**Background**

A cooperative of tomato growers can't find enough pickers for its high-wire greenhouses. It wants a self-driving harvesting robot: a six-axis arm with a stalk cutter and a depth camera, on a vehicle that runs on the concrete path and on the heating pipes between the rows. It will take 60 a year. People work beside the robot. The air is humid and the roof drips.

**Goals**

- Cut truss stalks of 3 to 8 mm with 140 N at the cut, even when the stalk hangs 8 mm off the aimed point. Hold trusses of up to 1 kg until they are put down.
- Carry 5 kg at the arm's flange, tool included, and reach 750 mm from the arm's base axis to the flange.
- Drive at 0.5 m/s on concrete and 0.3 m/s on the pipes.
- Work 6 hours on a charge at an average of 400 W. The growers' chargers are for 48 V.
- Let a failed arm joint be exchanged for a spare without hand fitting.

**Constraints**

- Pipes are 51 mm across at 550 mm centres. Their tops, end bends included, stand 100 mm above the path; the floor between the rows lies lower.
- At most 1,600 mm long and 1,100 mm wide with the arm parked, and 300 kg with a full crate, which is what the pipe supports bear.
- One harvest crate of 400 x 300 x 200 mm, loaded to 150 N.
- Tools fit ISO 9409-1-50-4-M6. The arm also goes on a test stand with six M8 on a 132 mm circle, at 0, 45, 135, 180, 225 and 315°.
- Emergency stops to ISO 13850, at least 600 mm above the path, within reach from every side. The robot must see a person lying in its way, in both directions. A trapped person must be freed without restarting the drives.
- The maker builds special machinery in small series. It buys no moulds or dies for this volume, and its deburring drum takes pieces up to 300 mm; larger ones are deburred by hand.

The designer's answer:

**What the greenhouse asks**

The hardest cases are the arm at full stretch with 5 kg, the turn on the path, the step from path to pipes, and a cut on a stalk that hangs off-centre. I take the vehicle at 240 kg and the full crate at 15 kg, so 255 kg or 2,500 N.

**Path and pipes**

1. *Tyres and rail rollers on separate axles.* Four 330 mm tyres carry the robot on concrete. Flanged rollers of 110 mm at both ends have their treads 100 mm above the path, so the robot rolls nearly level onto the pipes. Rollers on the tyres' own axles would need 130 mm treads. They would then make only 0.26 m/s while the tyres make 0.65, and would stand where the wheel chains run.

2. *Steering by skidding.* A steered 330 x 165 tyre sweeps a 369 mm circle, but a 580 mm body leaves only 260 mm a side within 1,100. So one gearmotor drives both tyres of a side through chains. With friction of 0.7, the tyres of one side can't ask for more than 0.7 x 1,250 N x 0.165 m = 144 N m in a turn. The gearmotor gives 90 N m rated and 180 peak, so turns must be short.

3. *A third gearmotor for the pipes.* It drives one roller axle with 23 N m, which is 418 N at the tread.

4. *A welded sheet body.* Folded 4 mm S235 walls form two closed chain cases that also carry the wheel bearings. A tube frame would need separate chain cases. The cabinet above is 2 mm DC01.

**An arm from two joint sizes**

5. *Sizes.* The 5 kg at the flange gives 5 x 9.81 x 0.835 = 41 N m at the shoulder. The arm's own weight brings this to about 98 N m, an estimate still to be tested. The elbow takes 5 x 9.81 x 0.41 = 20 N m from the payload and, with the forearm's own weight, an estimated 33 to 41 N m, too much for a 27 N m joint. One large size throughout would load the shoulder further, so base, shoulder and elbow are large and the three axes beyond are small.

| Axis | Needed, load centre 100 mm beyond the flange | Rated / peak |
|---|---|---|
| Base | acceleration only on level ground | 108 / 157 N m |
| Shoulder | about 103 N m | 108 / 157 |
| Elbow | up to about 46 N m, estimated | 108 / 157 |
| Forearm roll | 49 N x 0.194 m = 9.5 N m, plus the wrist | 27 / 37 |
| Wrist | 49 N x 0.165 m = 8.1 N m, plus the last joint | 27 / 37 |
| Flange | 2.5 N m with the load 50 mm off-axis | 27 / 37 |

6. *Inside a joint.* A 100:1 strain-wave gear, a frameless motor and a brake sit round a hollow shaft. At 180°/s a large motor gives 1.08 N m x 314 rad/s = 339 W of its 500 W, before the gear's losses. The brakes hold 200 and 50 N m at the output, above both gears' peaks.

7. *Links.* The upper arm is an 80 x 3 mm tube of 6061. At the shoulder's peak its bored end sees about 13 MPa, so its diameter serves stiffness.

8. *Couplings that interchange.* Where a joint's output enters the next housing, a tight spigot and its pins would fight over the position. The spigot therefore floats with 0.1 mm a side, and three radial hollow pins alone place it. At the shoulder the peak torque alone loads each with 157 / 0.04 / 3 = 1.3 kN, which is 36 MPa over its 36 mm².

**Cutting and holding a stalk**

9. *Two jaws, one pinion.* With a single moving jaw, an off-centre stalk would be dragged up to 16 mm. Two racks on one pinion close to the middle, from a 28 mm opening. The drive's 2.6 N m at 7.2 mm radius gives 361 N, or 180 N a jaw.

10. *Blade, anvil and pads.* A hardened 420 blade meets a soft aluminium anvil. Sponge pads stand 0.5 mm behind each, so they never meet and always leave force for the cut. They hold stalks of 3 to 8 mm with 7 to 25 N, which leaves at least 155 N.

**Power, cables and people**

11. *Battery.* 48 V x 60 Ah = 2,880 Wh, or 7.2 hours at 400 W.

12. *Cables.* Supply and CAN run through the hollow shafts. The tool's and camera's two 6 mm cables don't fit through the wrist's 10 mm tube, so they run outside under straps. That limits the base and the wrist axes to half a turn each way, in software.

13. *Safety.* Two scanners look along the way 122 mm above the path, and two on the lid cover the flanks and far end at 427 mm. Any of them, or any of three stop buttons, drops both contactors. Three release buttons open the brakes on 24 V: the vehicle's, the arm's base's, and those of the five joints beyond it. This is meant to let the vehicle be pushed away by hand, and the arm swung aside without sinking.

14. *Drip.* The deck's open threads are blind, a wall parts the electrics from the battery bay, and the bay has drains.

**Making 60 a year**

- Chassis and cabinet: laser-cut, bent, welded and powder-coated. On panels too large for the drum, the edges that a hand meets are brushed to a 0.3 mm break, at the side windows, the belly hatch, the door's jamb and the roller carriers' walls too. The door is punched, for its louvres.
- Housings and foot: sand-cast A356 with machined seats; patterns are affordable at this volume.
- Caps, bands and tool body: sintered PA12, which needs no mould.
- Flanges, spigots, hubs and shafts: turned. Bearing seats on the shafts are ground.
- Pinion and racks: hobbed and milled from 420.
- Bought: gears, motors, bearings, chains, ball guides, scanners, battery, electrics, camera.

**Assembly and service**

1. Bond the stator in; insert the motor shaft with its bearing plate.
2. Mesh the two splines on the bench, in sight, and slide them over the cam last.
3. Add brake, encoders and drive board from the rear.
4. Weld and coat the chassis; fit axles, motors, chains and wheels.
5. Fit cabinet, electrics, battery, door and deck.
6. Build the arm from the foot outward. Close each joint once the next is wired.
7. Fit the tool as one unit on its plate.

Side windows and a belly hatch reach chains and wheel motors. A door on friction hinges opens the cabinet. Threads in the hollow pins pull them out when a joint is changed.

**Check against the brief**

- Cut 140 N: met by calculation. On the thickest stalk the rated torque leaves 155 N before friction in the guides, and the 3.2 N m peak, for a short cut, 222 - 25 = 197 N.
- Stalk 8 mm off: met; a thick stalk needs 12 mm a side and has 14.
- Hold 1 kg: to be tested. A 3 mm stalk needs friction of 9.81 / 14 = 0.7 at the pads; if wet stalks don't give that, the pads must be firmer.
- Payload 5 kg: to be tested; the shoulder runs close to its rating at full stretch. Its load must first be summed from the parts' weights; above 108 N m the arm must get lighter.
- Reach 750 mm: met, about 840.
- Speed: met, 0.65 m/s on concrete and 0.43 on pipes.
- 6 hours at 400 W from 48 V: met, 7.2 hours with a fresh battery and 6 at 83% of its capacity, when it must be replaced. Whether the growers' chargers suit LiFePO4 is still to be asked.
- Joint exchange: to be tested with spares.
- Pipes: the gauge is met; the step onto them is to be tested. The low scanners clear the end bend by 8 mm, less what the loaded tyres squash. The rollers' treads sink with them, so the squash must be measured and the roller axles raised by it.
- Length and width: met, 1,444 and 955 mm with the arm folded inboard. With an 80 mm low scanner in front of each carrier the length becomes 980 + 2 x (216 + 80) = 1,572 mm, to be checked with their mounts.
- 300 kg loaded: to be weighed. Estimates run from 220 to 240 kg empty.
- Crate: met; guides leave 2.5 mm a side.
- Tool flange: met. The joint's own 78 mm would be too wide for tools that fit over the rim, so the 8 mm next to the tool are turned down to the standard's 63. The full width behind them covers the joint's screws.
- 132 mm foot circle: met.
- Stops: the height is met, at 620 mm at the far end and 640 mm at the sides, if the tyres squash by less than 20 mm. In the cabinet's walls the side ones would get no higher than 600 mm on unloaded tyres, and miss the height by what the tyres squash, so a bracket on each wall holds them 40 mm above it. They are within reach from the near end, about 330 mm behind the rollers' front. The rest of ISO 13850 is to be tested.
- Lying person: missed in part. At both ends the carriers cut the low scanners' view, and the lid's scanners look over anyone lying there. This leaves wedges in the tyres' path, up to about 400 mm ahead of the rollers, where a person goes unseen, so both low scanners must move to where the carriers don't cut their view. Their mounts have still to be worked out: within 1,600 mm each has 310 - 216 = 94 mm ahead of its carrier, and it must clear the end bend and stand a knock. The rest is to be tested.
- Release: to be tested. With one button for all its brakes the arm would sink slowly, onto anyone trapped beneath it. So one button opens the base's brake alone, and the arm swings aside while the shoulder's brake holds 200 N m against about 103. The other five brakes have a button of their own, for lifting. One helper holds it while another bears the arm; only a label, not yet in the model, would say so, and an arm that nobody bears still sinks. So the controller must close the brakes again as soon as it does. Whether a helper can swing it aside or lift it against its gears is to be tested, as is the vehicle's release.
- People beside the robot: not shown. Stopping distances to ISO 13855 must be worked out for arm and vehicle, and fit the scanners' fields.
- Drip and humid air: to be tested. Drops reach the battery's plug and the fan blows humid air over the electrics, so both need a protection class first.
- 60 a year without moulds or dies: met, if the sheet shop already has a tool for the door's 66 x 13 mm louvres, which must be asked.

Still open: the forearm roll's output bearing bears about 60 N m of tilting, enough for the payload but not for the elbow gear's peak. The controller must hold the elbow below that, or the bearing must be larger. The shoulder can meet the vehicle within its range, so the controller stops the arm before it touches.

The model below doesn't have the changes named here yet: its low scanners, for one, still hang where the carriers cut their view.

design.py (build123d, millimetres) builds the pieces and their assembly, and ends with product, the parts list, where each made piece names the folder of its shop programs. Its other words: bodies: what moves as one, the first standing still; joins: how the copies of a body hold; joints: a tree, each at 0 in the pose drawn; stops: copies that meet at the end of a range; couples: gears, screws, belts and cables; rolls: how it runs on the floor; cables: drawn only; order: each copy with the way it comes from, and how far; show: about six seconds of the product at work; along: threaded on before the wire is fixed; carries: the load of its use; yearly: how many are made in a year; spec: the ratings, loads, sizes and flows of such a product; drives: what moves each axis; tools: tool points with their payload; tolerances: datums, sizes and fits that matter, by piece. Part 1 of 6:

FILE: design.py
"""Greenhouse tomato harvesting robot: a six-axis arm with a stalk cutter and a depth camera, on a vehicle for concrete and pipe rails."""

import math
from collections import defaultdict
from functools import cache
from typing import NamedTuple

from build123d import *


# ---------------------------------------------------------------- fits and screws
SLIP = 0.04  # off the shaft, where a pilot slips in or is bonded
GRIP = 0.01  # on the shaft, under a ball bearing's inner ring
BONDED = 0.02  # in a bored seat, round a ball bearing that is set with retaining compound
LEAD = 0.5  # lead-in chamfer
BRUSHED = 0.3  # the break on the cut edges of panels too large to tumble, which are brushed before they are bent and coated
DECK_CHAMFER, DECK_SINK = 0.5, 6.6  # the deck's milled edges, and the countersink of its open threads
DOWEL_SLOT = (0.02, 2)  # a dowel that only clocks lies in a radial slot, so much wider and longer than itself
PITCH = {2: 0.4, 2.5: 0.45, 3: 0.5, 4: 0.7, 5: 0.8, 6: 1, 8: 1.25, 10: 1.5, 12: 1.75, 16: 1.5}
CORE = {2: 1.6, 2.5: 2.05, 3: 2.5, 4: 3.3, 5: 4.2, 6: 5, 8: 6.8, 10: 8.5, 12: 10.2}
CLEAR = {2: 2.4, 2.5: 2.9, 3: 3.4, 4: 4.5, 5: 5.5, 6: 6.6, 8: 9, 10: 11, 12: 13.5}
HEAD = {2: 3.8, 2.5: 4.5, 3: 5.5, 4: 7, 5: 8.5, 6: 10, 8: 13}  # ISO 4762
COUNTERBORE = {2.5: 5, 3: 6, 4: 8, 5: 10, 6: 11, 8: 15}
SOCKET = {2: 1.5, 2.5: 2, 3: 2.5, 4: 3, 5: 4, 6: 5, 8: 6}
BUTTON = {3: (5.7, 1.65), 4: (7.6, 2.2), 5: (9.5, 2.75), 6: (10.5, 3.3)}  # ISO 7380
HEXAGON = {8: (13, 5.3), 10: (16, 6.4)}  # ISO 4017
NUT = {4: (7, 3.2), 12: (18, 10.8)}  # ISO 4032
CLINCH = {3: (4.2, 6.3, 1.5), 4: (5.4, 7.9, 2), 5: (6.4, 8.7, 2), 6: (8.7, 11, 4)}  # self-clinching nuts: shank, body, height
WASHER = {5: (5.3, 10, 1), 8: (8.4, 16, 1.6), 12: (13, 24, 2.5)}  # ISO 7089
WELD_NUT = (14, 6.5, 10.5)  # DIN 929 M8: across flats, height, and the hole that takes its collar
STUD = (12, 30, 15.5, 4)  # ISO 13918 PD: thread, length, and the weld collar's diameter and height
SUNK = 2.24  # head of ISO 10642, in diameters
UP, DOWN = (0, 0, 1), (0, 0, -1)
ON_BASE = (Align.CENTER, Align.CENTER, Align.MIN)


# ---------------------------------------------------------------- the two sizes of joint
class Joint(NamedTuple):
    """A joint module. Its z is the axis, with the output below and the cap above; the neck leaves along +x at z = 0."""

    name: str
    r: float  # barrel
    face: float  # output face
    neck_r: float
    blend: float
    top: float  # the cap's crown: its height, half the width of its flat, and its fall to the sides
    flat: float
    fall: float
    parting: float  # the cap's seam: height on the axis, slope toward the neck, and where it ends
    slope: float
    nose: float
    wall: float
    cap_screws: tuple
    cap_m: float
    cap_screw_l: float
    # neck and its couplings
    neck_bore: float
    spigot_d: float
    spigot_l: float
    spigot_recess: float
    band_w: float
    neck_pcd: float
    neck_m: float
    radial_l: float
    radial_pin: tuple  # outside, the thread that it is pulled out by, and length
    dowel: tuple
    # crossed roller bearing
    bearing_d: float
    bearing_w: float
    race_d: float
    ring_pcd: float
    ring_m: float
    ring_t: float
    ring_screws: int
    ring_screw_l: float
    output_pcd: float
    output_m: float
    output_screw_l: float
    output_dowel_r: float
    pilot_d: float
    # strain-wave gear
    gear_d: float
    gear_l: float
    spline_w: float
    spline_pcd: float
    spline_m: float
    spline_screw_l: float
    carrier_flange: float
    carrier_recess: tuple
    cup_d: float
    cup_pcd: float
    cup_m: float
    cup_boss: float
    cup_screw_l: float
    cup_pilot: float
    cup_dowel_r: float
    # motor, shaft and brake
    plate_t: float
    plate_pcd: float
    plate_m: float
    seal: tuple
    ball: tuple
    stator: tuple
    rotor_seat: float
    shaft_bore: float
    shaft_flat: float
    tube_d: float
    tube_wall: float
    brake: tuple
    sleeve_r: float

    front = property(lambda j: j.face + 0.5)
    seat_z = property(lambda j: j.face + 1 + j.bearing_w)
    flange_z = property(lambda j: j.seat_z + j.carrier_flange)
    spline_z = property(lambda j: j.seat_z + j.gear_l)
    carrier_z = property(lambda j: j.spline_z - SPLINE_GAP - j.spline_w)
    plate_z = property(lambda j: j.spline_z + j.plate_t)
    hub_z = property(lambda j: j.spline_z + 1.5 + j.seal[1] + j.ball[2])
    stator_z = property(lambda j: j.plate_z + 1 + j.stator[2])
    rear_z = property(lambda j: j.stator_z + 1)
    bulkhead_z = property(lambda j: j.rear_z + j.ball[2] + 2)
    floor_z = property(lambda j: j.bulkhead_z + 1.5)
    brake_z = property(lambda j: j.bulkhead_z + j.brake[1])
    track_z = property(lambda j: j.brake_z + POST_LOW - TRACK_GAP)
    board_z = property(lambda j: j.brake_z + POST_LOW)
    retainer_z = property(lambda j: j.board_z + BOARD_T + POST_HIGH)
    band_r = property(lambda j: j.neck_r - 0.5)
    rear_seat = property(lambda j: j.ball[1] + BONDED)


LARGE = Joint(
    name="Large", r=54, face=-70, neck_r=51.5, blend=8, top=55, flat=26, fall=13, parting=37, slope=13, nose=56, wall=4,
    cap_screws=((42, 20), (42, -20), (-38, 27), (-38, -27)), cap_m=3, cap_screw_l=10,
    neck_bore=70, spigot_d=80, spigot_l=15, spigot_recess=42, band_w=12, neck_pcd=90, neck_m=4, radial_l=25, radial_pin=(8, 5, 16), dowel=(4, 8),
    bearing_d=100, bearing_w=15, race_d=70, ring_pcd=92, ring_m=4, ring_t=11, ring_screws=8, ring_screw_l=30,
    output_pcd=56, output_m=6, output_screw_l=12, output_dowel_r=24, pilot_d=40,
    gear_d=85, gear_l=34, spline_w=10, spline_pcd=75, spline_m=4, spline_screw_l=25, carrier_flange=7, carrier_recess=(83, 4.5),
    cup_d=63, cup_pcd=32, cup_m=6, cup_boss=3.5, cup_screw_l=10, cup_pilot=21, cup_dowel_r=17.5,
    plate_t=7, plate_pcd=75, plate_m=4, seal=(32, 4), ball=(25, 37, 7), stator=(68, 44, 24), rotor_seat=28, shaft_bore=19, shaft_flat=1,
    tube_d=17, tube_wall=1, brake=(66, 12), sleeve_r=40)
SMALL = Joint(
    name="Small", r=39, face=-50, neck_r=36, blend=8, top=42, flat=0, fall=10, parting=21, slope=12, nose=42, wall=3.5,
    cap_screws=((35, 27), (35, -27), (-34.5, 0)), cap_m=2.5, cap_screw_l=10,
    neck_bore=44, spigot_d=54, spigot_l=13, spigot_recess=32, band_w=10, neck_pcd=65, neck_m=3, radial_l=20, radial_pin=(6, 4, 12), dowel=(3, 8),
    bearing_d=72, bearing_w=11, race_d=52, ring_pcd=66, ring_m=2.5, ring_t=8, ring_screws=12, ring_screw_l=20,
    output_pcd=42, output_m=4, output_screw_l=10, output_dowel_r=16, pilot_d=26,
    gear_d=60, gear_l=14, spline_w=5, spline_pcd=54, spline_m=3, spline_screw_l=10, carrier_flange=5.5, carrier_recess=(60.5, 3.5),
    cup_d=43, cup_pcd=22, cup_m=4, cup_boss=3, cup_screw_l=8, cup_pilot=14, cup_dowel_r=12.5,
    plate_t=5, plate_pcd=53, plate_m=2.5, seal=(23, 3), ball=(17, 26, 5), stator=(48, 31, 17), rotor_seat=19.5, shaft_bore=13, shaft_flat=0.5,
    tube_d=11, tube_wall=0.5, brake=(58, 10), sleeve_r=31)

RATIO, RATINGS = 100, {"Large": (108, 157), "Small": (27, 37)}  # N m that the two gears bear on average and as a repeated peak
RING_SCREWS, CUP_SCREWS, NECK_SCREWS, PLATE_SCREWS, PLATE_SCREW_L = 8, 8, 12, 4, 10
RADIAL_PINS = (112.5, 247.5, 337.5)  # round a neck, between the output's screws; so spaced, a coupling goes together in one way only
SPIGOT_PLAY, NECK_FLOAT, RECESS_DEPTH = 0.2, 0.3, 4  # round a spigot and at its ends, so that only its pins place it; the wires' room in its end
PIN_POSITION = 0.02  # the zone in which the axis of each of the shoulder's pin holes lies
SPLINE_GAP, CARRIER_PLAY = 0.5, 0.6  # between circular spline and bearing plate; off the carrier's diameters, as the spline is the pilot
BEARING_LEAD = 1  # of the rear ball bearing's seat, which is met blind
CUP_FIT = 0.02  # off the pilot that centres a flexspline
DOWEL_DEPTH = 5
END_FLOAT = 0.3  # behind the rear ball bearing, so that the stack's tolerances don't load it
PILOT_L = 2.5
POCKET_Z = 5  # the pocket round the large motor ends so far above the bearing plate
SHOULDER = (8, 36.5, 33.5, 5)  # the small housings' square shoulder: start, half widths at start and end, corner
CAP_T, CAP_EDGE, CAP_GRIP, GASKET_T, GASKET_GAP = 2.5, 2, 4.5, 2, 1.3
BAND_T, DIMPLE_Y = 1.5, 17
REAR_PCD, BRAKE_START, POST_START, BRAKE_SCREW_L, BRAKE_GRIP = 52, 20, 60, 12, 6.5
POST_LOW, POST_HIGH = 7, 6
BOARD_D, BOARD_HOLE, BOARD_T = 61, 19, 1.6
# The board's keyed sockets: the middle of each one's mouth, and the way that it faces. AMASS XT30PW for the supply and MR30PW for the motor, JST GH for CAN, Molex Pico-Lock for the brake
SOCKETS = {"neck supply": (3.5, 17.5, -25), "tube supply": (-11.5, 7, -32), "motor": (22, -1.5, 80), "neck CAN": (19.5, 17.5, 42), "tube CAN": (-22.5, -7, 17), "brake": (-17.5, -22.5, 232)}
PLUGS = {"supply": (5, 7, 2.6), "motor": (3.5, 7, 2.6), "CAN": (1.25, 3, 2.6), "brake": (1.5, 1.5, 1)}  # their pitch, how far they stand out, and their wires' height
POWER_CONTACT = 18  # from the back of a supply or motor plug to the root of the socket's pins
MOTOR_TRACK_R, OUTPUT_TRACK_R, TRACK_GAP = 19.5, 12.5, 2  # an optical and a magnetic track, so far under the board with their sensors
TUBE_LIP = 0.5  # of the output encoder's ring, which sits on the cable tube's end
RETAINER_T = 1
LEAD_SLOT = 10  # for the motor's leads
BRIDGE_W, BRIDGE_Y, BRIDGE_T, BRIDGE_SCREWS, BRIDGE_SCREW_L = 17, (-41.5, -33.5, -14), 3, (4.3, -36.8), 30  # the large joints' heat bridge
BRIDGE_SEAT, GAP_PAD = (20, 16, -38), (12, 2.5)

# ---------------------------------------------------------------- links
BASE_NECK, ARM_NECK, WRIST_NECK = 72, 64, 52
UPPER_ARM, FOREARM = 425, 345
FLANGE_T, FLANGE_PCD, ADAPTER_T = 9.5, 88, 10.5
FOREARM_RING_T, TOOL_FLANGE_T = 16, 15
FOREARM_WEB = FOREARM_RING_T - PILOT_L - 0.5
UPPER_TUBE, FORE_TUBE = (80, 3), (58, 2.5)
TUBE_SKIM, BOND_GAP, TUBE_KEY = 0.2, 0.1, (4, 6)  # a side: bored out of the tubes' ends, and left for the epoxy; the pin in their keyway
FOOT_H, FOOT_D, FOOT_FLANGE, FOOT_PCD, FOOT_WEB, FOOT_WALL, FOOT_DRAFT = 70.5, 148, 9, 132, 8, 4.5, 1.5
FOOT_PORT_Z, FOOT_BOX_Y, FOOT_DOWEL = 26, 92, (6, 16)
BOX_FLANGE, BOX_SCREW_ANGLE, BOX_SCREW_Z = (50, 57, 3), 21, (18, 65)  # the connector box's flange
ISO_PCD, ISO_PILOT, ISO_DOWEL = 50, 31.5, (6, 16)  # ISO 9409-1-50-4-M6
ISO_RIM = (63, 8)  # its diameter, and how far it is turned down to that
HARNESS_D, HARNESS_LIFT, HARNESS_BEND, TIE = 6, 4.1, 70, (4.8, 1.2)
FORE_HARNESS_TIES, UPPER_HARNESS_TIE, LOOP_TIE = (30, 12, -10, -32), 10, 14
TIE_MOUNT, TIE_MOUNT_AT = (20, 10, 9), (24.5, -30)  # its length, width and height; its middle along and round the wrist adapter
FORE_TIES, FORE_TIE_ANGLE, UPPER_TIES, UPPER_TIE_ANGLE = (10, 82, 154), -116, (24, 235), -21
POSE = (133, -27, -128, -79, 112, 20)


class TubeEnd(NamedTuple):
    """A fluted flange that is bonded into a link's tube."""

    joint: Joint
    tube: tuple
    d: float
    top_d: float
    base: float
    height: float
    plug: float


UPPER_END = TubeEnd(LARGE, UPPER_TUBE, 100, 86, 5, 17, 22)
FORE_END = TubeEnd(SMALL, FORE_TUBE, 73, 68, 4, 13, 18)
WRIST_END = TubeEnd(SMALL, FORE_TUBE, 72, 62, 4, 42, 18)
UPPER_TUBE_L = UPPER_ARM - 2 * (ARM_NECK + UPPER_END.height)
FORE_TUBE_L = FOREARM + SMALL.face - FOREARM_RING_T - FORE_END.height - WRIST_END.height - WRIST_NECK

# ---------------------------------------------------------------- picking tool, with z from the flange and y toward the camera
MOUNT_D, MOUNT_BASE, MOUNT_BODY_D, MOUNT_H, MOUNT_PORT_Z, MOUNT_PORT_ANGLE = 74, 10.5, 58, 42, 20, 300
TOOL_PLATE_T, TOOL_PILOT, TOOL_PCD, TOOL_SCREWS = 6, 20, 66, (20, 140, 200, 320)  # the tool comes off its plate whole, by these four screws
BODY_D, BODY_L, BODY_BORE, BODY_PCD, BODY_START, BODY_PAD = 52, 90, 30, 42, 55, (34, 29)
JAW_TWIST = -60  # the jaws' line of travel, from the camera's; blade and anvil lie on the camera's side of the pads
GUIDE = (92, 60, 26.3)
GUIDE_FLOOR, COVER_T, MOTOR_PCD, MOTOR_PILOT, COVER_SCREWS = 8, 2, 22, 14, (42, 20)
RAIL, RAIL_Y, RAIL_SCREWS = (75, 9, 6.5), 18.5, (-30, -10, 10, 30)  # ball guide MGN9C
CARRIAGE, CARRIAGE_SCREWS, CARRIAGE_X = (28.9, 20, 10), (10, 15), (23, -7)  # two a jaw, which take the cut's moment as a pair of forces
MODULE, TEETH, GEAR_W, BACKLASH, PINION_HUB, RACK_L, RACK_H = 0.8, 18, 8, 0.06, 12, 55, 23
FINGER_FOOT, RACK_GRIP = (-6, 22, 5.5), 3.5  # the foot's start, width and height; the rack under its own screws
STROKE, PAD, FINGER, FINGER_L, FINGER_CORNER = 14, (34, 14), (9.5, 24), 62, 5.2
PAD_BACK, PAD_BUSH = 0.5, 4.5  # each pad stands so far behind blade and anvil: the pads never meet, and a stalk of 3 to 8 is held with 7 to 25 N as it parts
FINGER_X = STROKE + PAD_BACK + PAD[1]
BLADE_SCREWS, BLADE_SPAN, BLADE_Y, BLADE_ANGLE, BLADE_T, ANVIL_T = (24, 46), (47, 78), 17.5, 25, 1.5, 4
BLADE_EDGE = STROKE  # the edge meets the anvil in the middle
BLADE_BITE = 0.8  # each jaw may go so much further, as the fingers spring and the edge beds into the anvil
SHELF, SHELF_Z, SHELF_SCREWS, STAND_Z, STAND_H = (34, 84, 5), 46, (9, (54, 76)), 114, 46
SHELF_EAR, TOOL_CLIP = (34, 16), (26, 54)  # the ear's reach and width, and on it the screw of the clip that anchors the harness
CAMERA, CAMERA_HOLES = (90, 25, 25), 45
PLUG_LOCK = (15, 5, 8)  # USB Type-C locking plug with two M2 screws: their distance, their grip and their length

# ---------------------------------------------------------------- vehicle, with y from the service end
WIDTH, LENGTH, PLATE_T, SKIN_T, LID_T = 580, 980, 4, 2, 3
SILL_Z, ARCH_Z, CHASSIS_Z, CABINET_Z = 118, 208, 345, 620
INNER_X, INNER_FLANGE = 236, 34  # the chain cases' inner walls
TYRE, TRACK, WHEEL_Y = (330, 165), 790, 85
AXLE_D, AXLE_Z, KEY = 25, TYRE[0] / 2, (8, 7, 4)
STUB_X, HUB_X, HUB_D, HUB_PCD, RIM_T = 198, 326, 100, 76, 4


class Chain(NamedTuple):
    """A roller chain of ISO 606 with its two equal sprockets"""

    name: str
    pitch: float
    roller: float
    width: float
    back: float  # from the pitch line to the plates' edge
    tooth: float
    teeth: int
    hub: float
    pitches: int  # between the sprockets

    r = property(lambda c: c.pitch / 2 / math.sin(math.pi / c.teeth))
    centres = property(lambda c: c.pitches * c.pitch)
    links = property(lambda c: 2 * c.pitches + c.teeth)


WHEEL_CHAIN = Chain("08B-1", pitch=12.7, roller=8.5, width=17, back=5.9, tooth=7.2, teeth=16, hub=26.2, pitches=33)
RAIL_CHAIN = Chain("06B-1", pitch=9.525, roller=6.35, width=13, back=4.3, tooth=5.2, teeth=18, hub=22.2, pitches=25)
CHAIN_X = (253.5, 272.5)
MOTOR_Z = AXLE_Z + math.sqrt(WHEEL_CHAIN.centres**2 - (LENGTH / 2 - WHEEL_Y) ** 2)
GAUGE, ROLLER_Y, ROLLER_Z, ROLLER_D, ROLLER_FLANGE = 550, -160, 155, 110, 134  # for 51 mm pipe
SLEEVE_X, TREAD_X, ROLLER_END, SLEEVE_D, ROLLER_AXLE_L = 208, (GAUGE / 2 - 19, GAUGE / 2 + 24), 305, 40, 560
ROLLER_HUB, ROLLER_PCD, ROLLER_BOLTS, ROLLER_DISH = (90, 10), 68, 4, 3  # the hub's flange; the roller's outer face lies so deep
CARRIER_W, CARRIER_Y, CARRIER_KNEE, CARRIER_NOSE, CARRIER_SLOPE, CARRIER_LOW = 336, 230, -150, -216, 30, 118
CARRIER_BOLTS = [(x, y) for x in (-145, 145) for y in (30, 200)]
RIB_Y, RIB_H = 212, 30  # the floor's rib takes the pull of the carrier's inner bolts
RAIL_MOTOR_Y, PARTITION_X, RAIL_CHAIN_X, RAIL_TAKE_UP = ROLLER_Y + RAIL_CHAIN.centres, 96, 116, (-2, 6)
CARRIER_CHIN = 24  # the nose ends so far above the cheeks' lower edge
CHEEK_TUBE, CHEEK_TUBE_L = (20, 2), 200  # a square tube stiffens each cheek's lower edge
CHEEK_TAIL, GUARD_TAB_Y, GUARD_TAB_W = (60, 30), 150, 16
TENSIONER, TENSIONER_BACK, TENSIONER_TAKE_UP = (30, 42), 100, (-35, 3)  # on the upper run of each wheel chain, so far from the motor
CHAIN_WINDOW, CHAIN_WINDOW_Z, HATCH, COVER_LAP = (270, 90), 272, (400, 290), 20  # service openings in the sides and the floor
TOW, TOW_Z, TOW_BOLTS, TONGUE_L = (544, 66, 5), 288, (252, 20), 50
EARTH_Z, END_HOLE = 237, (-15, 220)
SCANNER, SCANNER_Y, SCANNER_PAD, SCANNER_SCREWS = (80, 54, 90), -85, (140, 60, 6), 100  # width, its body's height and the whole; one hangs in each carrier, low enough to see a lying person
CORNER_SCANNER = (255, 880)  # two stand on the lid's far corners, and look over the tyres along both flanks and across the far end
HOOD_Y, HOOD_R, HOOD_LIP, WINDOW = 298, 6, 30, (510, 30, 272)
DOOR, DOOR_Z, DOOR_GAP, DOOR_SCREWS = (530, 215), 478.5, 1, ((-221, 0, 221), 101)
DOOR_HOLES_Z = -97  # three open holes along its lower edge
HINGE_X, HINGE_SCREWS, HINGE_T, KNUCKLE_D = 196, (12, 13), 4, 9
DOOR_OPEN = 140.6  # there it lies on the rollers' carrier
LOUVRE, LOUVRE_X, LOUVRE_TOP, LOUVRE_PITCH, LOUVRES = (66, 13, 5), -116, 37, 22, 5
PORTS, INLET, DISPLAY, ROCKER, POWER_BUTTON = ((-69, 50), (0, 50)), (78, 50), (194, 43), (78, -34), (194, -34)
BAY_Y, BAY_NEAR, BAY_SLOPE, RIM_W = 468, (300, 655), 26, 25
BACK_Y, BACK_TOP, BACK_PORTS = 290, 598, [(-255, 490), (255, 560)]  # the wall between cabinet and bay, with the ports of the battery's and the charger's leads
SCUPPER, SCUPPER_X = (20, 5), (-250, 0, 250)  # drains in the bay's far wall
DECK, DECK_Y, GRID = (575, 275, 12), 15, 25  # breadboard, M6 at 25
DECK_Z = CABINET_Z + DECK[2]
DECK_BOLTS = [(x, y) for x in (-275, 275) for y in (52.5, 152.5, 227.5)]
DECK_PORT, JUNCTION_AT, JUNCTION_SCREWS = (-225, 215), (-212.5, 127.5), 75
JUNCTION, JUNCTION_LID = (60, 56, 34), 8
ARM_PLATE, ARM_PLATE_Y, BASE_Y = (290, 280, 10), -40, 110
ARM_PLATE_BOLTS = [(x, DECK_Y + GRID * (k + 0.5)) for x in (-125, 125) for k in (1, 2, 3, 4, 5, 7)]
COWL_Y, COWL_KNEE, COWL_SLOPE, COWL_BOLTS = 242, 264, 32, [(x, 252.5) for x in (-250, -100, 100, 250)]
BATTERY, BATTERY_Y, BATTERY_EAR = (470, 130, 292), 372, 250
BATTERY_GRIP, BATTERY_GRIP_X = (80, 104, 45, 18), 90  # two sunk handles: the well's sizes, and the bar
LID_BOLTS = [(217, LENGTH / 2 + y) for y in (-440, -240, 0, 240, 440)]
CRATE, CRATE_Y, LIDAR_Y = (400, 300, 200), 700, 930
VENT, VENT_AT, VENT_SCREWS, VENT_D = (96, 5), (100, 445), 82.5, 86  # a filter guard for a fan of 92 in each side
FAN, FAN_THROAT, FAN_HUB, FAN_STRUT, FAN_LEAD = (92, 25), 89, 34, 3, 34  # behind the left guard; its lead leaves so far from the middle, each way
STOP_PORT, RELEASE_AT, LIFT_AT, STOP_HOLE = (100, 600), (150, 540), (50, 540), 22.4  # on both sides of the cabinet; the port lets a side stop's lead in
SIDE_STOP_Z, STOP_BRACKET = 640, (565, 105)  # the side stops stand on channels like the post's: their start and length
CRATE_PLAY, CRATE_GUIDE = 2.5, (50, 20, 20, 30)  # a side; the guides' width, their upright, their flare and its angle
POST, POST_AT, FAR_STOP_Z, RESET_Z = (56, 45, 305), (76, 915), 620, 560  # a channel on the lid, with the far end's stop and reset buttons
SCANNER_PORT, POST_PORT = (165, 900), (POST_AT[0], POST_AT[1] - 25)  # for their leads
SUPPLY_CLIP, HARNESS_CLIP, CLIP_REACH = (-275, 77.5), (-87.5, BASE_Y + 100), 16  # on threads of the deck and the arm plate
MOTOR_PORT, SAFETY_PORT = (0, 272), (-45, 272)  # the travel motors' cables and those of the stop circuit go down through the lid
# Electrics in the cabinet: middle x and y, then length, width and height
UNITS = {
    "Computer": (-105, 95, 150, 110, 60), "Arm controller": (100, 95, 160, 110, 90), "Travel driver": (-130, 215, 110, 90, 40),
    "Converter": (0, 215, 70, 80, 35), "Contactor": (94, 195, 50, 45, 60), "Contactor 2": (94, 246, 50, 45, 60), "Fuse block": (135, 24, 60, 30, 28),
    "Safety relay": (170, 215, 36, 90, 100), "Breaker": (-120, 24, 80, 30, 45)}
DOOR_UNITS = ("Fuse block", "Breaker")  # they stand behind the door, and go in through it

BAY_TOP = BAY_NEAR[1] + (BAY_Y - BAY_NEAR[0]) * math.tan(math.radians(BAY_SLOPE))


# ================================================================ holes and sections
class Drilled(NamedTuple):
    """A hole: its mouth, its direction and its steps."""

    at: tuple
    along: tuple
    d: float
    depth: float
    through: bool = False
    tap: float = 0
    thread: float = 0
    bore: float = 0
    bore_depth: float = 0
    sink: float = 0
    ream: bool = False
    point: float = 0.18  # the drill's, in diameters


def tapped(m, engaged):
    """A blind thread for a screw that enters so far."""
    thread = math.ceil(2 * (engaged + 1.6 * PITCH[m])) / 2
    return dict(d=CORE[m], depth=thread + math.ceil(4 * PITCH[m]) / 2, tap=m, thread=thread)


def tapped_through(m, depth):
    return dict(d=CORE[m], depth=depth, through=True, tap=m, thread=depth)


def plain(d, depth, **more):
    return dict(d=d, depth=depth, through=True, **more)


def counterbored(m, depth, grip):
    """A clearance hole that leaves so much metal under the head."""
    return plain(CLEAR[m], depth, bore=COUNTERBORE[m], bore_depth=depth - grip)


def reamed(d, depth=DOWEL_DEPTH):
    return dict(d=d, depth=depth, ream=True)


def under_weld_nut(plate_t):
    return plain(WELD_NUT[2], plate_t)


def clinched(m, sheet_t):
    """For a self-clinching nut on the sheet's far side."""
    return plain(CLINCH[m][0], sheet_t)


def polar(r, angle):
    return r * math.cos(math.radians(angle)), r * math.sin(math.radians(angle))


def bolt_circle(kind, pcd, count, z, along, start=0):
    return [Drilled((*polar(pcd / 2, start + 360 * k / count), z), along, **kind) for k in range(count)]


def radial_circle(kind, r, count, z, start):
    angles = [start + 360 * k / count for k in range(count)]
    return [Drilled((*polar(r, a), z), (*polar(-1, a), 0), **kind) for a in angles]


def at_points(kind, points, z, along=DOWN):
    return [Drilled((x, y, z), along, **kind) for x, y in points]


def moved(holes, place):
    return [h._replace(at=tuple((place * Pos(h.at)).position), along=tuple((Rot(*place.orientation) * Pos(h.along)).position)) for h in holes]


def mouth(hole, depth=0):
    return Location(Plane(Vector(hole.at) + Vector(hole.along) * depth, z_dir=-Vector(hole.along)))


def seats(holes):
    """Where the screws of these holes bear."""
    return [mouth(h, h.bore_depth + ((h.sink - SUNK * max(m for m in CLEAR if m < h.d)) / 2 if h.sink else 0)) for h in holes]


def threads(holes):
    return [{"male": False, "d": h.tap, "pitch": PITCH[h.tap], "from": h.at, "to": tuple(Vector(h.at) + Vector(h.along) * h.thread)} for h in holes if h.tap]


def broken(corners):
    """The points of an outline whose corners are (x, y), or (x, y, chamfer)."""
    points = []
    for before, here, after in zip([corners[-1], *corners], corners, [*corners[1:], corners[0]]):
        if len(here) == 2:
            points.append(tuple(here))
            continue
        for other in (before, after):
            share = here[2] / math.dist(here[:2], other[:2])
            points.append((here[0] + (other[0] - here[0]) * share, here[1] + (other[1] - here[1]) * share))
    return points


def outline(corners, plane=Plane.XY):
    return plane * Face(Wire.make_polygon(broken(corners)))


def half_section(corners):
    """A face to revolve about z, from corners (r, z)."""
    return outline(corners, Plane.XZ)


def ring_section(inside, outside, z0, z1, chamfer=0):
    edge = (chamfer,) if chamfer else ()
    return half_section([(inside / 2, z0), (outside / 2, z0, *edge), (outside / 2, z1, *edge), (inside / 2, z1)])


def drill(*patterns):
    """Takes the holes out of the part that is being built."""
    tools = []
    for h in (hole for pattern in patterns for hole in pattern):
        r = (h.tap or h.d) / 2
        if h.bore:
            side = [(h.bore / 2, 0.5), (h.bore / 2, -h.bore_depth), (r, -h.bore_depth)]
        elif h.sink:
            side = [(h.sink / 2 + 0.5, 0.5), (r, r - h.sink / 2)]
        else:
            side = [(r, 0.5)]
        if h.through:
            side += [(r, -h.depth - 0.2), (0, -h.depth - 0.2)]
        else:
            side += [(r, -h.thread), (h.d / 2, -h.thread)] * bool(h.tap) + [(h.d / 2, -h.depth), (0, -h.depth - h.point * h.d)]
        tools.append(Solid.revolve(half_section([(0, 0.5), *side]), 360, Axis.Z).moved(mouth(h)))
    add(tools, mode=Mode.SUBTRACT)


def rod(d, z0, z1, mode=Mode.ADD, at=(0, 0)):
    """Adds a cylinder along z to the part that is being built, or takes it out."""
    with Locations((*at, min(z0, z1))):
        Cylinder(d / 2, abs(z1 - z0), align=ON_BASE, mode=mode)


def block(x0, x1, y0, y1, z0, z1, mode=Mode.ADD):
    with Locations(((x0 + x1) / 2, (y0 + y1) / 2, (z0 + z1) / 2)):
        Box(abs(x1 - x0), abs(y1 - y0), abs(z1 - z0), mode=mode)


def dowel_slot(d, at, z0, z1):
    """Takes the slot for a dowel at this point out of the part that is being built; it points at the z axis."""
    play, length = DOWEL_SLOT
    with BuildSketch(Plane.XY.offset(z0)) as slot:
        with Locations(at):
            SlotCenterToCenter(length, d + play, rotation=math.degrees(math.atan2(at[1], at[0])))
    extrude(slot.sketch, z1 - z0, dir=UP, mode=Mode.SUBTRACT)


def break_edges(blank, thickness, size):
    """Breaks the edges between the two sides of the sheet that is being built and its cut faces; a size of 0 leaves it as cut."""
    if size:
        cut = [face for face in blank.faces() if any(abs(edge.length - thickness) < 0.001 for edge in face.edges())]
        rims = [edge for face in cut for edge in face.edges() if abs(edge.length - thickness) > 0.001]
        chamfer(rims, size)


def hexagon(across, z):
    return outline([polar(across / math.sqrt(3), 60 * k) for k in range(6)], Plane.XY.offset(z))


# ================================================================ standard parts
@cache
def make_cap_screw(m, length):
    with BuildPart() as screw:
        revolve(half_section([(0, -length), (m / 2, -length, 0.1 * m), (m / 2, 0), (HEAD[m] / 2, 0), (HEAD[m] / 2, m, 0.1 * m), (0, m)]), Axis.Z)
        extrude(hexagon(SOCKET[m], m), 0.55 * m, dir=DOWN, mode=Mode.SUBTRACT)
    return screw.part


@cache
def make_sunk_screw(m, length):
    with BuildPart() as screw:
        revolve(half_section([(0, -length), (m / 2, -length, 0.1 * m), (m / 2, (1 - SUNK) * m / 2), (SUNK * m / 2, 0), (0, 0)]), Axis.Z)
        extrude(hexagon(0.65 * m, 0), 0.42 * m, dir=DOWN, mode=Mode.SUBTRACT)
    return screw.part


@cache
def make_button_screw(m, length):
    d, h = BUTTON[m]
    with BuildPart() as screw:
        revolve(half_section([(0, -length), (m / 2, -length, 0.1 * m), (m / 2, 0), (d / 2, 0), (d / 2, 0.2 * h), (0.38 * d, 0.7 * h), (0.22 * d, h), (0, h)]), Axis.Z)
        extrude(hexagon(0.6 * m, h), 0.6 * h, dir=DOWN, mode=Mode.SUBTRACT)
    return screw.part


@cache
def make_bolt(m, length):
    across, h = HEXAGON[m]
    with BuildPart() as bolt:
        revolve(half_section([(0, -length), (m / 2, -length, 0.6), (m / 2, 0), (0, 0)]), Axis.Z)
        extrude(hexagon(across, 0), h, dir=UP)
    return bolt.part


@cache
def make_set_screw(m, length):
    with BuildPart() as screw:
        revolve(half_section([(0, -length), (m / 2, -length, 0.1 * m), (m / 2, 0), (0, 0)]), Axis.Z)
        extrude(hexagon(m / 2, 0), 0.39 * m, dir=DOWN, mode=Mode.SUBTRACT)
    return screw.part


@cache
def make_washer(m):
    bore, outside, thickness = WASHER[m]
    with BuildPart() as washer:
        revolve(ring_section(bore, outside, 0, thickness), Axis.Z)
    return washer.part


@cache
def make_weld_nut():
    across, height, hole = WELD_NUT
    with BuildPart() as nut:
        extrude(hexagon(across, 0), height, dir=UP)
        rod(hole - 0.1, -0.9, 0)
        rod(8, -1, height, Mode.SUBTRACT)
    return nut.part


@cache
def make_weld_stud():
    m, length, collar, height = STUD
    with BuildPart() as stud:
        revolve(half_section([(0, 0), (collar / 2, 0), (collar / 2, height, 1), (m / 2, height), (m / 2, length, 0.8), (0, length)]), Axis.Z)
    return stud.part


@cache
def make_nut(m):
    with BuildPart() as nut:
        extrude(hexagon(NUT[m][0], 0), NUT[m][1], dir=UP)
        rod(m, 0, m, Mode.SUBTRACT)
    return nut.part


@cache
def make_clinch_nut(m):
    shank, body, height = CLINCH[m]
    with BuildPart() as nut:
        revolve(half_section([(m / 2, -0.9), (shank / 2, -0.9), (shank / 2, 0), (body / 2, 0), (body / 2, height), (m / 2, height)]), Axis.Z)
    return nut.part


@cache
def make_cable_bush(hole):
    """Keeps wires off a hole's edge"""
    r = hole / 2
    with BuildPart() as bush:
        revolve(half_section([(r - 1, -12), (r, -12, 0.3), (r, 0), (r + 1.5, 0), (r + 1.5, 1.5, 0.5), (r - 1, 1.5, 0.7)]), Axis.Z)
    return bush.part


@cache
def make_insert(m, length):
    with BuildPart() as insert:
        revolve(ring_section(m, m + 1, -length, 0), Axis.Z)
    return insert.part


@cache
def make_dowel(d, length):
    with BuildPart() as dowel:
        revolve(ring_section(0, d, 0, length, d / 10), Axis.Z)
    return dowel.part


def pulling_thread(m, length):
    """In a hollow pin's outer end; it stops short of the coupling's seam, and the pin's own screw passes through its core"""
    return at_points(dict(d=CORE[m], depth=length, tap=m, thread=length / 2 - 1), [(0, 0)], length)


@cache
def make_hollow_pin(d, m, length):
    """A hardened pull dowel, bored right through"""
    with BuildPart() as pin:
        revolve(half_section([(CORE[m] / 2, 0), ((d + GRIP) / 2, 0, 0.6), ((d + GRIP) / 2, length, 0.2), (CORE[m] / 2, length)]), Axis.Z)
        drill(pulling_thread(m, length))
    return pin.part


@cache
def make_standoff(length):
    """M3, male below and female above."""
    with BuildPart() as standoff:
        extrude(hexagon(5, 0), length, dir=UP)
        rod(3, -5, 0)
        rod(3, 1, length, Mode.SUBTRACT)
    return standoff.part


# ================================================================ joint housings and caps
def crown(j, inset=0):
    """The cap's top, seen along the neck."""
    top, side, low = j.top - inset, j.r + 2, j.face - 5
    with BuildSketch(Plane.YZ.offset(-side)) as sketch:
        with BuildLine():
            if j.flat:
                Line((-j.flat, top), (j.flat, top))
                TangentArc((j.flat, top), (side, top - j.fall), tangent=(1, 0))
                TangentArc((-j.flat, top), (-side, top - j.fall), tangent=(-1, 0))
            else:
                ThreePointArc((-side, top - j.fall), (0, top), (side, top - j.fall))
            Polyline((-side, top - j.fall), (-side, low), (side, low), (side, top - j.fall))
        make_face()
    return sketch.sketch


def seam_plane(j):
    along = polar(1, j.slope)
    return Plane((0, 0, j.parting), x_dir=(along[0], 0, along[1]), z_dir=(-along[1], 0, along[0]))


def seam_z(j, x):
    return j.parting + x * math.tan(math.radians(j.slope))


def cap_room(j, lift=0, back=0):
    """All that lies above the seam and behind its end."""
    end, rise = j.nose - back, lift / math.cos(math.radians(j.slope))
    return Solid.extrude(outline([(-100, seam_z(j, -100) + rise), (end, seam_z(j, end) + rise), (end, 100), (-100, 100)], Plane.XZ.offset(100)), (0, 200, 0))


@cache
def make_skin(j):
    """The outer body of housing and cap together, with barrel and neck longer than they end up."""
    with BuildPart() as skin:
        with Locations((0, 0, j.face - 4)):
            Cylinder(j.r, j.top - j.face + 40, rotation=(0, 0, 180), align=ON_BASE)
        with BuildSketch(Plane.YZ):
            Circle(j.neck_r)
        extrude(amount=j.r + 30)
        fillet(skin.edges().filter_by(GeomType.BSPLINE), j.blend)
        if j is SMALL:
            start, wide, narrow, corner = SHOULDER
            with BuildSketch() as shoulder:
                Polygon((start, -wide), (j.nose - 0.5, -narrow), (j.nose - 0.5, narrow), (start, wide), align=None)
                fillet(shoulder.vertices().group_by(Axis.X)[-1], corner)
            extrude(amount=j.top + 5)
        extrude(crown(j), 2 * j.r + 40, dir=(1, 0, 0), mode=Mode.INTERSECT)
    return skin.part


def opening(j, z):
    """The room under the cap, with a boss for each cap screw that stands in the wall."""
    with BuildSketch(Plane.XY.offset(z)) as sketch:
        Circle(j.r - j.wall)
        for x, y in j.cap_screws:
            if math.hypot(x, y) < j.r:
                with Locations(Pos(x, y) * Rot(0, 0, math.degrees(math.atan2(y, x))) * Pos(5, 0)):
                    SlotCenterToCenter(10, 4 * j.cap_m - 3, mode=Mode.SUBTRACT)
    return sketch.sketch


@cache
def make_room(j):
    """The cored room of a housing: under the cap, round the motor and through the neck."""
    low = j.plate_z + POCKET_Z
    with BuildPart() as room:
        with BuildSketch(Plane.YZ.offset(j.sleeve_r / 2)):
            Circle(j.neck_bore / 2)
        extrude(amount=j.r + 30)
        rod(2 * (j.r - j.wall) - 1, low if j is LARGE else j.floor_z, j.top, Mode.SUBTRACT)
        extrude(opening(j, low if j is LARGE else j.floor_z), j.top + 30, dir=UP)
        rod(2 * j.sleeve_r, j.face, j.floor_z, Mode.SUBTRACT)
        rod(j.gear_d + 9, j.face, low if j is LARGE else j.plate_z + 3, Mode.SUBTRACT)
        if j is LARGE:
            for x, y in j.cap_screws:
                with Locations(Pos(x, y, j.face) * Rot(0, 0, math.degrees(math.atan2(y, x)))):
                    Box(16, 4 * j.cap_m - 3, j.floor_z - j.face, align=ON_BASE, mode=Mode.SUBTRACT)
        with BuildSketch(Plane.YZ.offset(j.sleeve_r + 1)):
            with Locations((0, j.floor_z if j is LARGE else 9)):
                Rectangle(22, 20)
        extrude(amount=j.r - j.sleeve_r - 2)
    return room.part


def housing_bores(j):
    """The stepped bore from the output end: (diameter, z of its shoulder, lead-in)."""
    return [(j.bearing_d, j.flange_z, LEAD), (j.gear_d, j.plate_z, LEAD), (j.stator[0], j.stator_z, LEAD), (j.stator[0] - 4, j.rear_z, 0),
            (j.rear_seat, j.rear_z + j.ball[2] + END_FLOAT, BEARING_LEAD), (j.ball[1] - 3, j.floor_z, 0)]


def ring_circle(j, kind, z):
    return bolt_circle(kind, j.ring_pcd, j.ring_screws, z, UP, 180 / j.ring_screws)


def ring_threads(j):
    return ring_circle(j, tapped(j.ring_m, j.ring_screw_l - j.ring_t - j.carrier_flange), j.flange_z)


def plate_grip(j):
    return j.plate_t - j.plate_m - 0.2


def plate_threads(j):
    return bolt_circle(tapped(j.plate_m, PLATE_SCREW_L - plate_grip(j)), j.plate_pcd, PLATE_SCREWS, j.plate_z, UP, 45)


def brake_holes(j):
    kind = tapped_through(3, j.bulkhead_z - j.rear_z) if j is LARGE else tapped(3, BRAKE_SCREW_L - BRAKE_GRIP)
    return bolt_circle(kind, REAR_PCD, 3, j.bulkhead_z, DOWN, BRAKE_START)


def rim_holes(j):
    return [Drilled((x, y, seam_z(j, x)), DOWN, **tapped(j.cap_m, j.cap_screw_l - CAP_GRIP)) for x, y in j.cap_screws]


def neck_place(neck):
    """On the neck's face, z outward."""
    return Pos(neck, 0, 0) * Rot(0, 90, 0)


def flange_screw_holes(j, neck):
    return moved(bolt_circle(tapped(j.neck_m, 1.5 * j.neck_m + 1.5), j.neck_pcd, NECK_SCREWS, 0, DOWN, 15), neck_place(neck))


def neck_dowel_hole(j, z, along):
    """Clocks a tube's flange"""
    return bolt_circle(reamed(j.dowel[0]), j.neck_pcd, 1, z, along)


def radial_holes(kind, r, z, turn=0):
    return [hole for angle in RADIAL_PINS for hole in radial_circle(kind, r, 1, z, angle + turn)]


def radial_pin_holes(j, neck):
    """Three fitted pins carry the coupling. Each holds it two ways, along the neck and round it, so that holes which are made apart can't fight each other"""
    kind = plain(j.radial_pin[0], j.band_r - j.spigot_d / 2 + 0.5, ream=True)
    return moved(radial_holes(kind, j.band_r, -j.spigot_l / 2), neck_place(neck))


def neck_holes(j, neck, socket):
    if socket:
        return radial_pin_holes(j, neck)
    return flange_screw_holes(j, neck) + moved(neck_dowel_hole(j, 0, DOWN), neck_place(neck))


def lead_slot(j):
    """Through the bulkhead and open to the rear, for the leads on the stator's end face: the x of its two centres, and its floor"""
    return (j.stator[1] + LEAD_SLOT + 1) / 2, j.sleeve_r - 1, j.stator_z - 0.5


BRIDGE_Z = LARGE.board_z + BOARD_T + GAP_PAD[1]
BRIDGE_GRIP = 23.5


def bridge_holes(kind, z):
    return at_points(kind, [(side * BRIDGE_SCREWS[0], BRIDGE_SCREWS[1]) for side in (-1, 1)], z)


def bridge_threads(j):
    return bridge_holes(tapped(3, BRIDGE_SCREW_L - BRIDGE_GRIP), j.bulkhead_z) if j is LARGE else []


def pilot_depth(j, socket):
    return j.spigot_l + NECK_FLOAT if socket else PILOT_L + 0.5


@cache
def make_housing(j, neck, socket):
    """socket: the neck takes a spigot with radial pins; else a tube's flange is screwed to its face."""
    skin, room = make_skin(j), make_room(j)
    steps, z = [(0, j.front)], j.front
    for d, shoulder, lead in housing_bores(j):
        steps += [(d / 2 + lead, z), (d / 2, z + lead), (d / 2, shoulder)] if lead else [(d / 2, z), (d / 2, shoulder)]
        z = shoulder
    with BuildPart() as housing:
        add(skin)
        add([room, cap_room(j)], mode=Mode.SUBTRACT)
        split(bisect_by=Plane.XY.offset(j.front), keep=Keep.TOP)
        split(bisect_by=Plane.YZ.offset(neck), keep=Keep.BOTTOM)
        revolve(half_section([*steps, (0, z)]), Axis.Z, mode=Mode.SUBTRACT)
        rod(j.brake[0] + 0.2, j.bulkhead_z, j.floor_z + 1, Mode.SUBTRACT)
        start, end, floor = lead_slot(j)
        with BuildSketch(Plane.XY.offset(floor)):
            SlotCenterPoint(((start + end) / 2, 0), (end, 0), LEAD_SLOT)
        extrude(amount=j.floor_z + 1 - floor, mode=Mode.SUBTRACT)
        if j is LARGE:
            with BuildSketch(Plane.XY.offset(j.bulkhead_z)):
                with Locations((0, BRIDGE_SEAT[2])):
                    SlotCenterToCenter(*BRIDGE_SEAT[:2])
            extrude(amount=j.floor_z + 1 - j.bulkhead_z, mode=Mode.SUBTRACT)
        with Locations(neck_place(neck)):
            rod(j.spigot_d, -pilot_depth(j, socket), 0, Mode.SUBTRACT)
            with Locations((0, 0, -LEAD)):
                Cone(j.spigot_d / 2, j.spigot_d / 2 + LEAD, LEAD, align=ON_BASE, mode=Mode.SUBTRACT)
        if socket:
            with BuildSketch(Plane.YZ.offset(neck)):
                Circle(j.band_r + 14)
                Circle(j.band_r, mode=Mode.SUBTRACT)
            extrude(amount=-j.band_w, mode=Mode.SUBTRACT)
        drill(ring_threads(j), plate_threads(j), brake_holes(j), rim_holes(j), bridge_threads(j), neck_holes(j, neck, socket))
    return housing.part


def make_base_housing():
    return make_housing(LARGE, BASE_NECK, True)


def make_arm_housing():
    return make_housing(LARGE, ARM_NECK, False)


def make_wrist_housing():
    return make_housing(SMALL, WRIST_NECK, True)


def make_forearm_housing():
    return make_housing(SMALL, WRIST_NECK, False)


def cap_holes(j):
    """The screws bear deep in the cap, so that one length serves all."""
    return [Drilled((x, y, j.top), DOWN, **plain(CLEAR[j.cap_m], j.top - seam_z(j, x) + 1, bore=COUNTERBORE[j.cap_m], bore_depth=j.top - seam_z(j, x) - CAP_GRIP)) for x, y in j.cap_screws]


def crown_edges(j, part):
    """Where the crown meets the cap's sides."""
    on_top = [edge for face in part.faces() if face.normal_at().Z > 0.85 and face.geom_type in (GeomType.PLANE, GeomType.CYLINDER) for edge in face.edges()]
    return [edge for edge in on_top if sum(edge.is_same(other) for other in on_top) == 1 and edge.center().X < j.nose - 1]


@cache
def make_cap(j):
    skin = make_skin(j)
    with BuildPart() as hollow:
        extrude(opening(j, 0), j.top, dir=UP)
        extrude(crown(j, CAP_T), 2 * j.r + 4, dir=(1, 0, 0), mode=Mode.INTERSECT)
    with BuildPart() as feet:  # the screws draw the cap down on these, which sets the gasket's squeeze
        for x, y in j.cap_screws:
            rod(CLEAR[j.cap_m] + 1.6, 0, seam_z(j, x) + CAP_GRIP - 1, at=(x, y))
        add(cap_room(j), mode=Mode.INTERSECT)
    with BuildPart() as cap:
        add(skin)
        add(cap_room(j, GASKET_GAP, 0.6), mode=Mode.INTERSECT)
        fillet(crown_edges(j, cap.part), CAP_EDGE)
        add(hollow.part, mode=Mode.SUBTRACT)
        add(feet.part)
        drill(cap_holes(j))
        # a ring and three dimples in the crown, all blind, so that the cap stays tight
        revolve(ring_section(11, 13, j.top - 1, j.top + 1).moved(Pos(-0.55 * j.r, 0)), Axis((-0.55 * j.r, 0, 0), UP), mode=Mode.SUBTRACT)
        rod(4, j.top - 1.2, j.top + 1, Mode.SUBTRACT, (-0.55 * j.r, 0))
        fall = 0 if j.flat else j.fall * (DIMPLE_Y / (j.r + 2)) ** 2
        for x in (0.6 * j.r - 4, 0.6 * j.r):
            rod(2, j.top - fall - 0.7, j.top + 1, Mode.SUBTRACT, (x, DIMPLE_Y))
    return cap.part


def make_large_cap():
    return make_cap(LARGE)


def make_small_cap():
    return make_cap(SMALL)


@cache
def make_gasket(j):
    """Closed-cell foam, flat in the seam's plane; the cap squeezes it by 35%"""
    plane = seam_plane(j).offset(GASKET_GAP)
    underside = max((f for f in make_cap(j).faces().filter_by(GeomType.PLANE) if f.normal_at().dot(plane.z_dir) < -0.999), key=lambda f: f.area)
    with BuildPart() as gasket:
        extrude(plane.to_local_coords(underside), GASKET_T, dir=UP)
    return gasket.part


def make_large_gasket():
    return make_gasket(LARGE)


def make_small_gasket():
    return make_gasket(SMALL)


@cache
def make_band(j):
    """A split ring that springs over the radial pins."""
    with BuildPart() as band:
        revolve(ring_section(2 * j.band_r, 2 * (j.band_r + BAND_T), -j.band_w + 0.2, -0.2, 0.4), Axis.Z)
        block(-0.3, 0.3, -j.r - 5, 0, -j.band_w, 0, Mode.SUBTRACT)
    return band.part


def make_large_band():
    return make_band(LARGE)


def make_small_band():
    return make_band(SMALL)

# ================================================================ inside a joint
def shaft_section(j, stock=0):
    """stock: left on the bearing seats for grinding."""
    seat, cam, collar = (j.ball[0] + GRIP) / 2 + stock, (j.ball[0] - 1 - SLIP) / 2, j.rotor_seat / 2
    start, end, bore = j.spline_z - j.spline_w - 1, j.brake_z + 2.5, j.shaft_bore / 2
    track = (j.shaft_bore + 2 - SLIP) / 2
    return [(bore, start, 0.3), (cam, start, 0.3), (cam, j.spline_z - 1), (seat, j.spline_z - 1, 0.1), (seat, j.hub_z),
            (collar - SLIP / 2, j.hub_z, 0.3), (collar - SLIP / 2, j.stator_z - 2.5), (collar + 2, j.stator_z - 2.5, 0.3), (collar + 2, j.stator_z - 0.5, 0.3),
            (collar, j.stator_z - 0.5), (collar, j.rear_z), (seat, j.rear_z), (seat, j.rear_z + j.ball[2], 0.1), (cam, j.rear_z + j.ball[2]),
            (cam, j.brake_z + 0.5), (track, j.brake_z + 0.5), (track, end, 0.3), (bore, end, 0.3)]


def shaft_flats(j):
    """The flats that drive the wave generator and the brake's disc: their x, and from and to along z."""
    x = (j.ball[0] - 1) / 2 - j.shaft_flat
    return x, [(j.spline_z - j.spline_w - 2, j.spline_z - 1), (j.bulkhead_z + 1, j.brake_z + 1.5)]


@cache
def make_shaft(j):
    x, spans = shaft_flats(j)
    with BuildPart() as shaft:
        revolve(half_section(shaft_section(j)), Axis.Z)
        for z0, z1 in spans:
            block(x, x + 5, -10, 10, z0, z1, Mode.SUBTRACT)
    return shaft.part


def make_large_shaft():
    return make_shaft(LARGE)


def make_small_shaft():
    return make_shaft(SMALL)


def flatted_bore(j, z0, z1):
    """Takes the shaft's flatted section out of the part that is being built."""
    with BuildSketch(Plane.XY.offset(z0)) as bore:
        Circle((j.ball[0] - 1) / 2)
        with Locations((shaft_flats(j)[0] + SLIP + 5, 0)):
            Rectangle(10, 30, mode=Mode.SUBTRACT)
    extrude(bore.sketch, z1 - z0, dir=UP, mode=Mode.SUBTRACT)


def bearing_plate_section(j):
    pilot, hub, seal_z = (j.gear_d - SLIP) / 2, j.stator[1] / 2 - 0.5, j.spline_z + 1
    return [(j.ball[0] / 2 + 1, j.spline_z), (pilot, j.spline_z, LEAD), (pilot, j.plate_z, LEAD), (hub, j.plate_z), (hub, j.hub_z, 0.3),
            (j.rear_seat / 2, j.hub_z, LEAD), (j.rear_seat / 2, j.hub_z - j.ball[2]), (j.seal[0] / 2, j.hub_z - j.ball[2], 0.3), (j.seal[0] / 2, seal_z), (j.ball[0] / 2 + 1, seal_z)]


def bearing_plate_holes(j):
    return bolt_circle(counterbored(j.plate_m, j.plate_t, plate_grip(j)), j.plate_pcd, PLATE_SCREWS, j.spline_z, UP, 45)


@cache
def make_bearing_plate(j):
    with BuildPart() as plate:
        revolve(half_section(bearing_plate_section(j)), Axis.Z)
        drill(bearing_plate_holes(j))
    return plate.part


def make_large_bearing_plate():
    return make_bearing_plate(LARGE)


def make_small_bearing_plate():
    return make_bearing_plate(SMALL)


def tube_span(j):
    """From a shoulder in the output bearing to the lip of the encoder's ring."""
    return j.face + PILOT_L + 1.5, j.track_z - TUBE_LIP


def tube_bore(j):
    return j.tube_d - 2 * j.tube_wall


@cache
def make_cable_tube(j):
    """Turns with the output, and carries its encoder ring to the rear. Its outside is ground to h7, as the motor shaft's bush runs on it."""
    with BuildPart() as tube:
        revolve(ring_section(tube_bore(j), j.tube_d, *tube_span(j)), Axis.Z)
    return tube.part


def make_large_cable_tube():
    return make_cable_tube(LARGE)


def make_small_cable_tube():
    return make_cable_tube(SMALL)


def post_holes(z, kind, along=DOWN):
    return bolt_circle(kind, REAR_PCD, 3, z, along, POST_START)


@cache
def make_drive_board():
    with BuildPart() as board:
        revolve(ring_section(BOARD_HOLE, BOARD_D, 0, BOARD_T), Axis.Z)
        drill(post_holes(BOARD_T, plain(3.2, BOARD_T)))
    return board.part


def bridge_screw_holes():
    top = BRIDGE_Z + BRIDGE_T
    return bridge_holes(counterbored(3, top - LARGE.bulkhead_z, BRIDGE_GRIP), top)


@cache
def make_heat_bridge():
    """Takes the heat of a large joint's transistors down to the housing."""
    (back, inside, tip), foot = BRIDGE_Y, LARGE.bulkhead_z
    with BuildPart() as bridge:
        with BuildSketch(Plane.YZ) as sketch:
            Polygon((back, foot), (inside, foot), (inside, BRIDGE_Z), (tip, BRIDGE_Z), (tip, BRIDGE_Z + BRIDGE_T), (back, BRIDGE_Z + BRIDGE_T), align=None)
            fillet(sketch.vertices().sort_by_distance((inside, BRIDGE_Z, 0))[0], 3.2)
        extrude(amount=BRIDGE_W / 2, both=True)
        drill(bridge_screw_holes())
    return bridge.part


@cache
def make_gap_pad():
    with BuildPart() as pad:
        block(-BRIDGE_W / 2, BRIDGE_W / 2, BRIDGE_Y[2] - GAP_PAD[0], BRIDGE_Y[2], BRIDGE_Z - GAP_PAD[1], BRIDGE_Z)
    return pad.part


@cache
def make_retainer():
    """The spider that keeps the wires down and off the cap; it is open toward the neck."""
    with BuildPart() as retainer:
        with BuildSketch() as sketch:
            Circle(15)
            with PolarLocations(REAR_PCD / 4, 3, POST_START):
                SlotCenterToCenter(REAR_PCD / 2, 7)
            Circle(11, mode=Mode.SUBTRACT)
            Polygon((0, 0), (11, -8), (11, -15.5), (25, -15.5), (25, 15.5), (11, 15.5), (11, 8), align=None, mode=Mode.SUBTRACT)
            with PolarLocations(REAR_PCD / 2, 3, POST_START):
                Circle(CLEAR[3] / 2, mode=Mode.SUBTRACT)
        extrude(amount=RETAINER_T)
    return retainer.part


@cache
def make_stator(j):
    outside, inside, length = j.stator
    with BuildPart() as stator:
        revolve(ring_section(inside, outside - SLIP, j.stator_z - length, j.stator_z, 0.3), Axis.Z)
    return stator.part


@cache
def make_rotor(j):
    with BuildPart() as rotor:
        revolve(ring_section(j.rotor_seat, j.stator[1] - 1, j.hub_z + 1, j.stator_z - 2.5), Axis.Z)
    return rotor.part


@cache
def make_ball_ring(j, outer):
    bore, outside, width = j.ball
    middle = bore + 0.32 * (outside - bore)
    with BuildPart() as ring:
        if outer:
            shield = outside - 0.32 * (outside - bore)
            revolve(half_section([(middle / 2 + 0.1, 0.3), (shield / 2, 0.3), (shield / 2, 0), (outside / 2, 0), (outside / 2, width),
                                  (shield / 2, width), (shield / 2, width - 0.3), (middle / 2 + 0.1, width - 0.3)]), Axis.Z)
        else:
            revolve(ring_section(bore, middle, 0, width), Axis.Z)
    return ring.part


@cache
def make_shaft_seal(j):
    (outside, width), z, lip = j.seal, j.spline_z + 1, j.ball[0] / 2 - 0.15
    with BuildPart() as seal:
        revolve(half_section([(outside / 2, z), (outside / 2, z + width), (lip + 1, z + width), (lip, z + 1), (lip, z + 0.4), (lip + 1, z)]), Axis.Z)
    return seal.part


@cache
def make_tube_bush(j):
    with BuildPart() as bush:
        revolve(ring_section(j.tube_d + 0.08, j.shaft_bore + 0.045, j.brake_z - 4, j.brake_z + 2), Axis.Z)
    return bush.part


def spline_threads(j):
    return bolt_circle(tapped_through(j.spline_m, j.spline_w), j.spline_pcd, RING_SCREWS, j.carrier_z, UP)


@cache
def make_circular_spline(j):
    with BuildPart() as spline:
        revolve(ring_section(j.cup_d + 0.2, j.gear_d - SLIP, j.carrier_z, j.carrier_z + j.spline_w, LEAD), Axis.Z)
        drill(spline_threads(j))
    return spline.part


def spline_carrier_section(j):
    (recess, depth), bore = j.carrier_recess, j.cup_d / 2 + 1
    flange, sleeve = (j.bearing_d - CARRIER_PLAY) / 2, (j.gear_d - CARRIER_PLAY) / 2
    return [(recess / 2, j.seat_z, 0.3), (flange, j.seat_z, 0.3), (flange, j.flange_z, LEAD), (sleeve, j.flange_z), (sleeve, j.carrier_z, 0.3),
            (bore, j.carrier_z, 0.3), (bore, j.seat_z + depth, LEAD), (recess / 2, j.seat_z + depth)]


def spline_screw_holes(j):
    floor = j.seat_z + j.carrier_recess[1]
    return bolt_circle(plain(CLEAR[j.spline_m], j.carrier_z - floor), j.spline_pcd, RING_SCREWS, floor, UP)


def spline_carrier_holes(j):
    return spline_screw_holes(j) + ring_circle(j, plain(CLEAR[j.ring_m], j.carrier_flange), j.seat_z)


@cache
def make_spline_carrier(j):
    """Holds the circular spline from the output bearing's side, under the ring screws, so that the gear is meshed on the bench and its cam enters last."""
    with BuildPart() as carrier:
        revolve(half_section(spline_carrier_section(j)), Axis.Z)
        drill(spline_carrier_holes(j))
    return carrier.part


def make_large_spline_carrier():
    return make_spline_carrier(LARGE)


def make_small_spline_carrier():
    return make_spline_carrier(SMALL)


def cup_holes(j):
    return bolt_circle(plain(CLEAR[j.cup_m], j.cup_boss), j.cup_pcd, CUP_SCREWS, j.seat_z + j.cup_boss, DOWN)


def cup_dowel_holes(j, kind, z):
    return bolt_circle(kind, 2 * j.cup_dowel_r, 2, z, DOWN, 112.5)


@cache
def make_flexspline(j):
    """Its bore sits on the output bearing's pilot; screws of class 12.9 and two dowels pass the torque."""
    z, boss, r, bore = j.seat_z, (j.cup_pcd + HEAD[j.cup_m] + 1) / 2, j.cup_d / 2, j.cup_pilot / 2
    with BuildPart() as cup:
        revolve(half_section([(bore, z, 0.3), (boss, z), (boss, z + 0.8), (r, z + 0.8, 0.6), (r, j.spline_z - SPLINE_GAP), (r - 0.7, j.spline_z - SPLINE_GAP),
                              (r - 0.7, z + 1.5), (boss, z + 1.5), (boss, z + j.cup_boss), (bore, z + j.cup_boss)]), Axis.Z)
        drill(cup_holes(j), cup_dowel_holes(j, plain(j.dowel[0], j.cup_boss), z + j.cup_boss))
    return cup.part


@cache
def make_wave_generator(j):
    z0, z1 = j.spline_z - j.spline_w - 1, j.spline_z - 1
    with BuildPart() as cam:
        rod(j.cup_d - 1.5, z0, z1)
        revolve(ring_section(j.cup_d - 11, j.cup_d - 5, z0, z0 + 0.8), Axis.Z, mode=Mode.SUBTRACT)
        flatted_bore(j, z0, z1)
    return cam.part


def ring_holes(j):
    return ring_circle(j, plain(CLEAR[j.ring_m], j.ring_t), j.seat_z - j.ring_t)


def o_ring_z(j):
    return j.seat_z - j.ring_t / 2
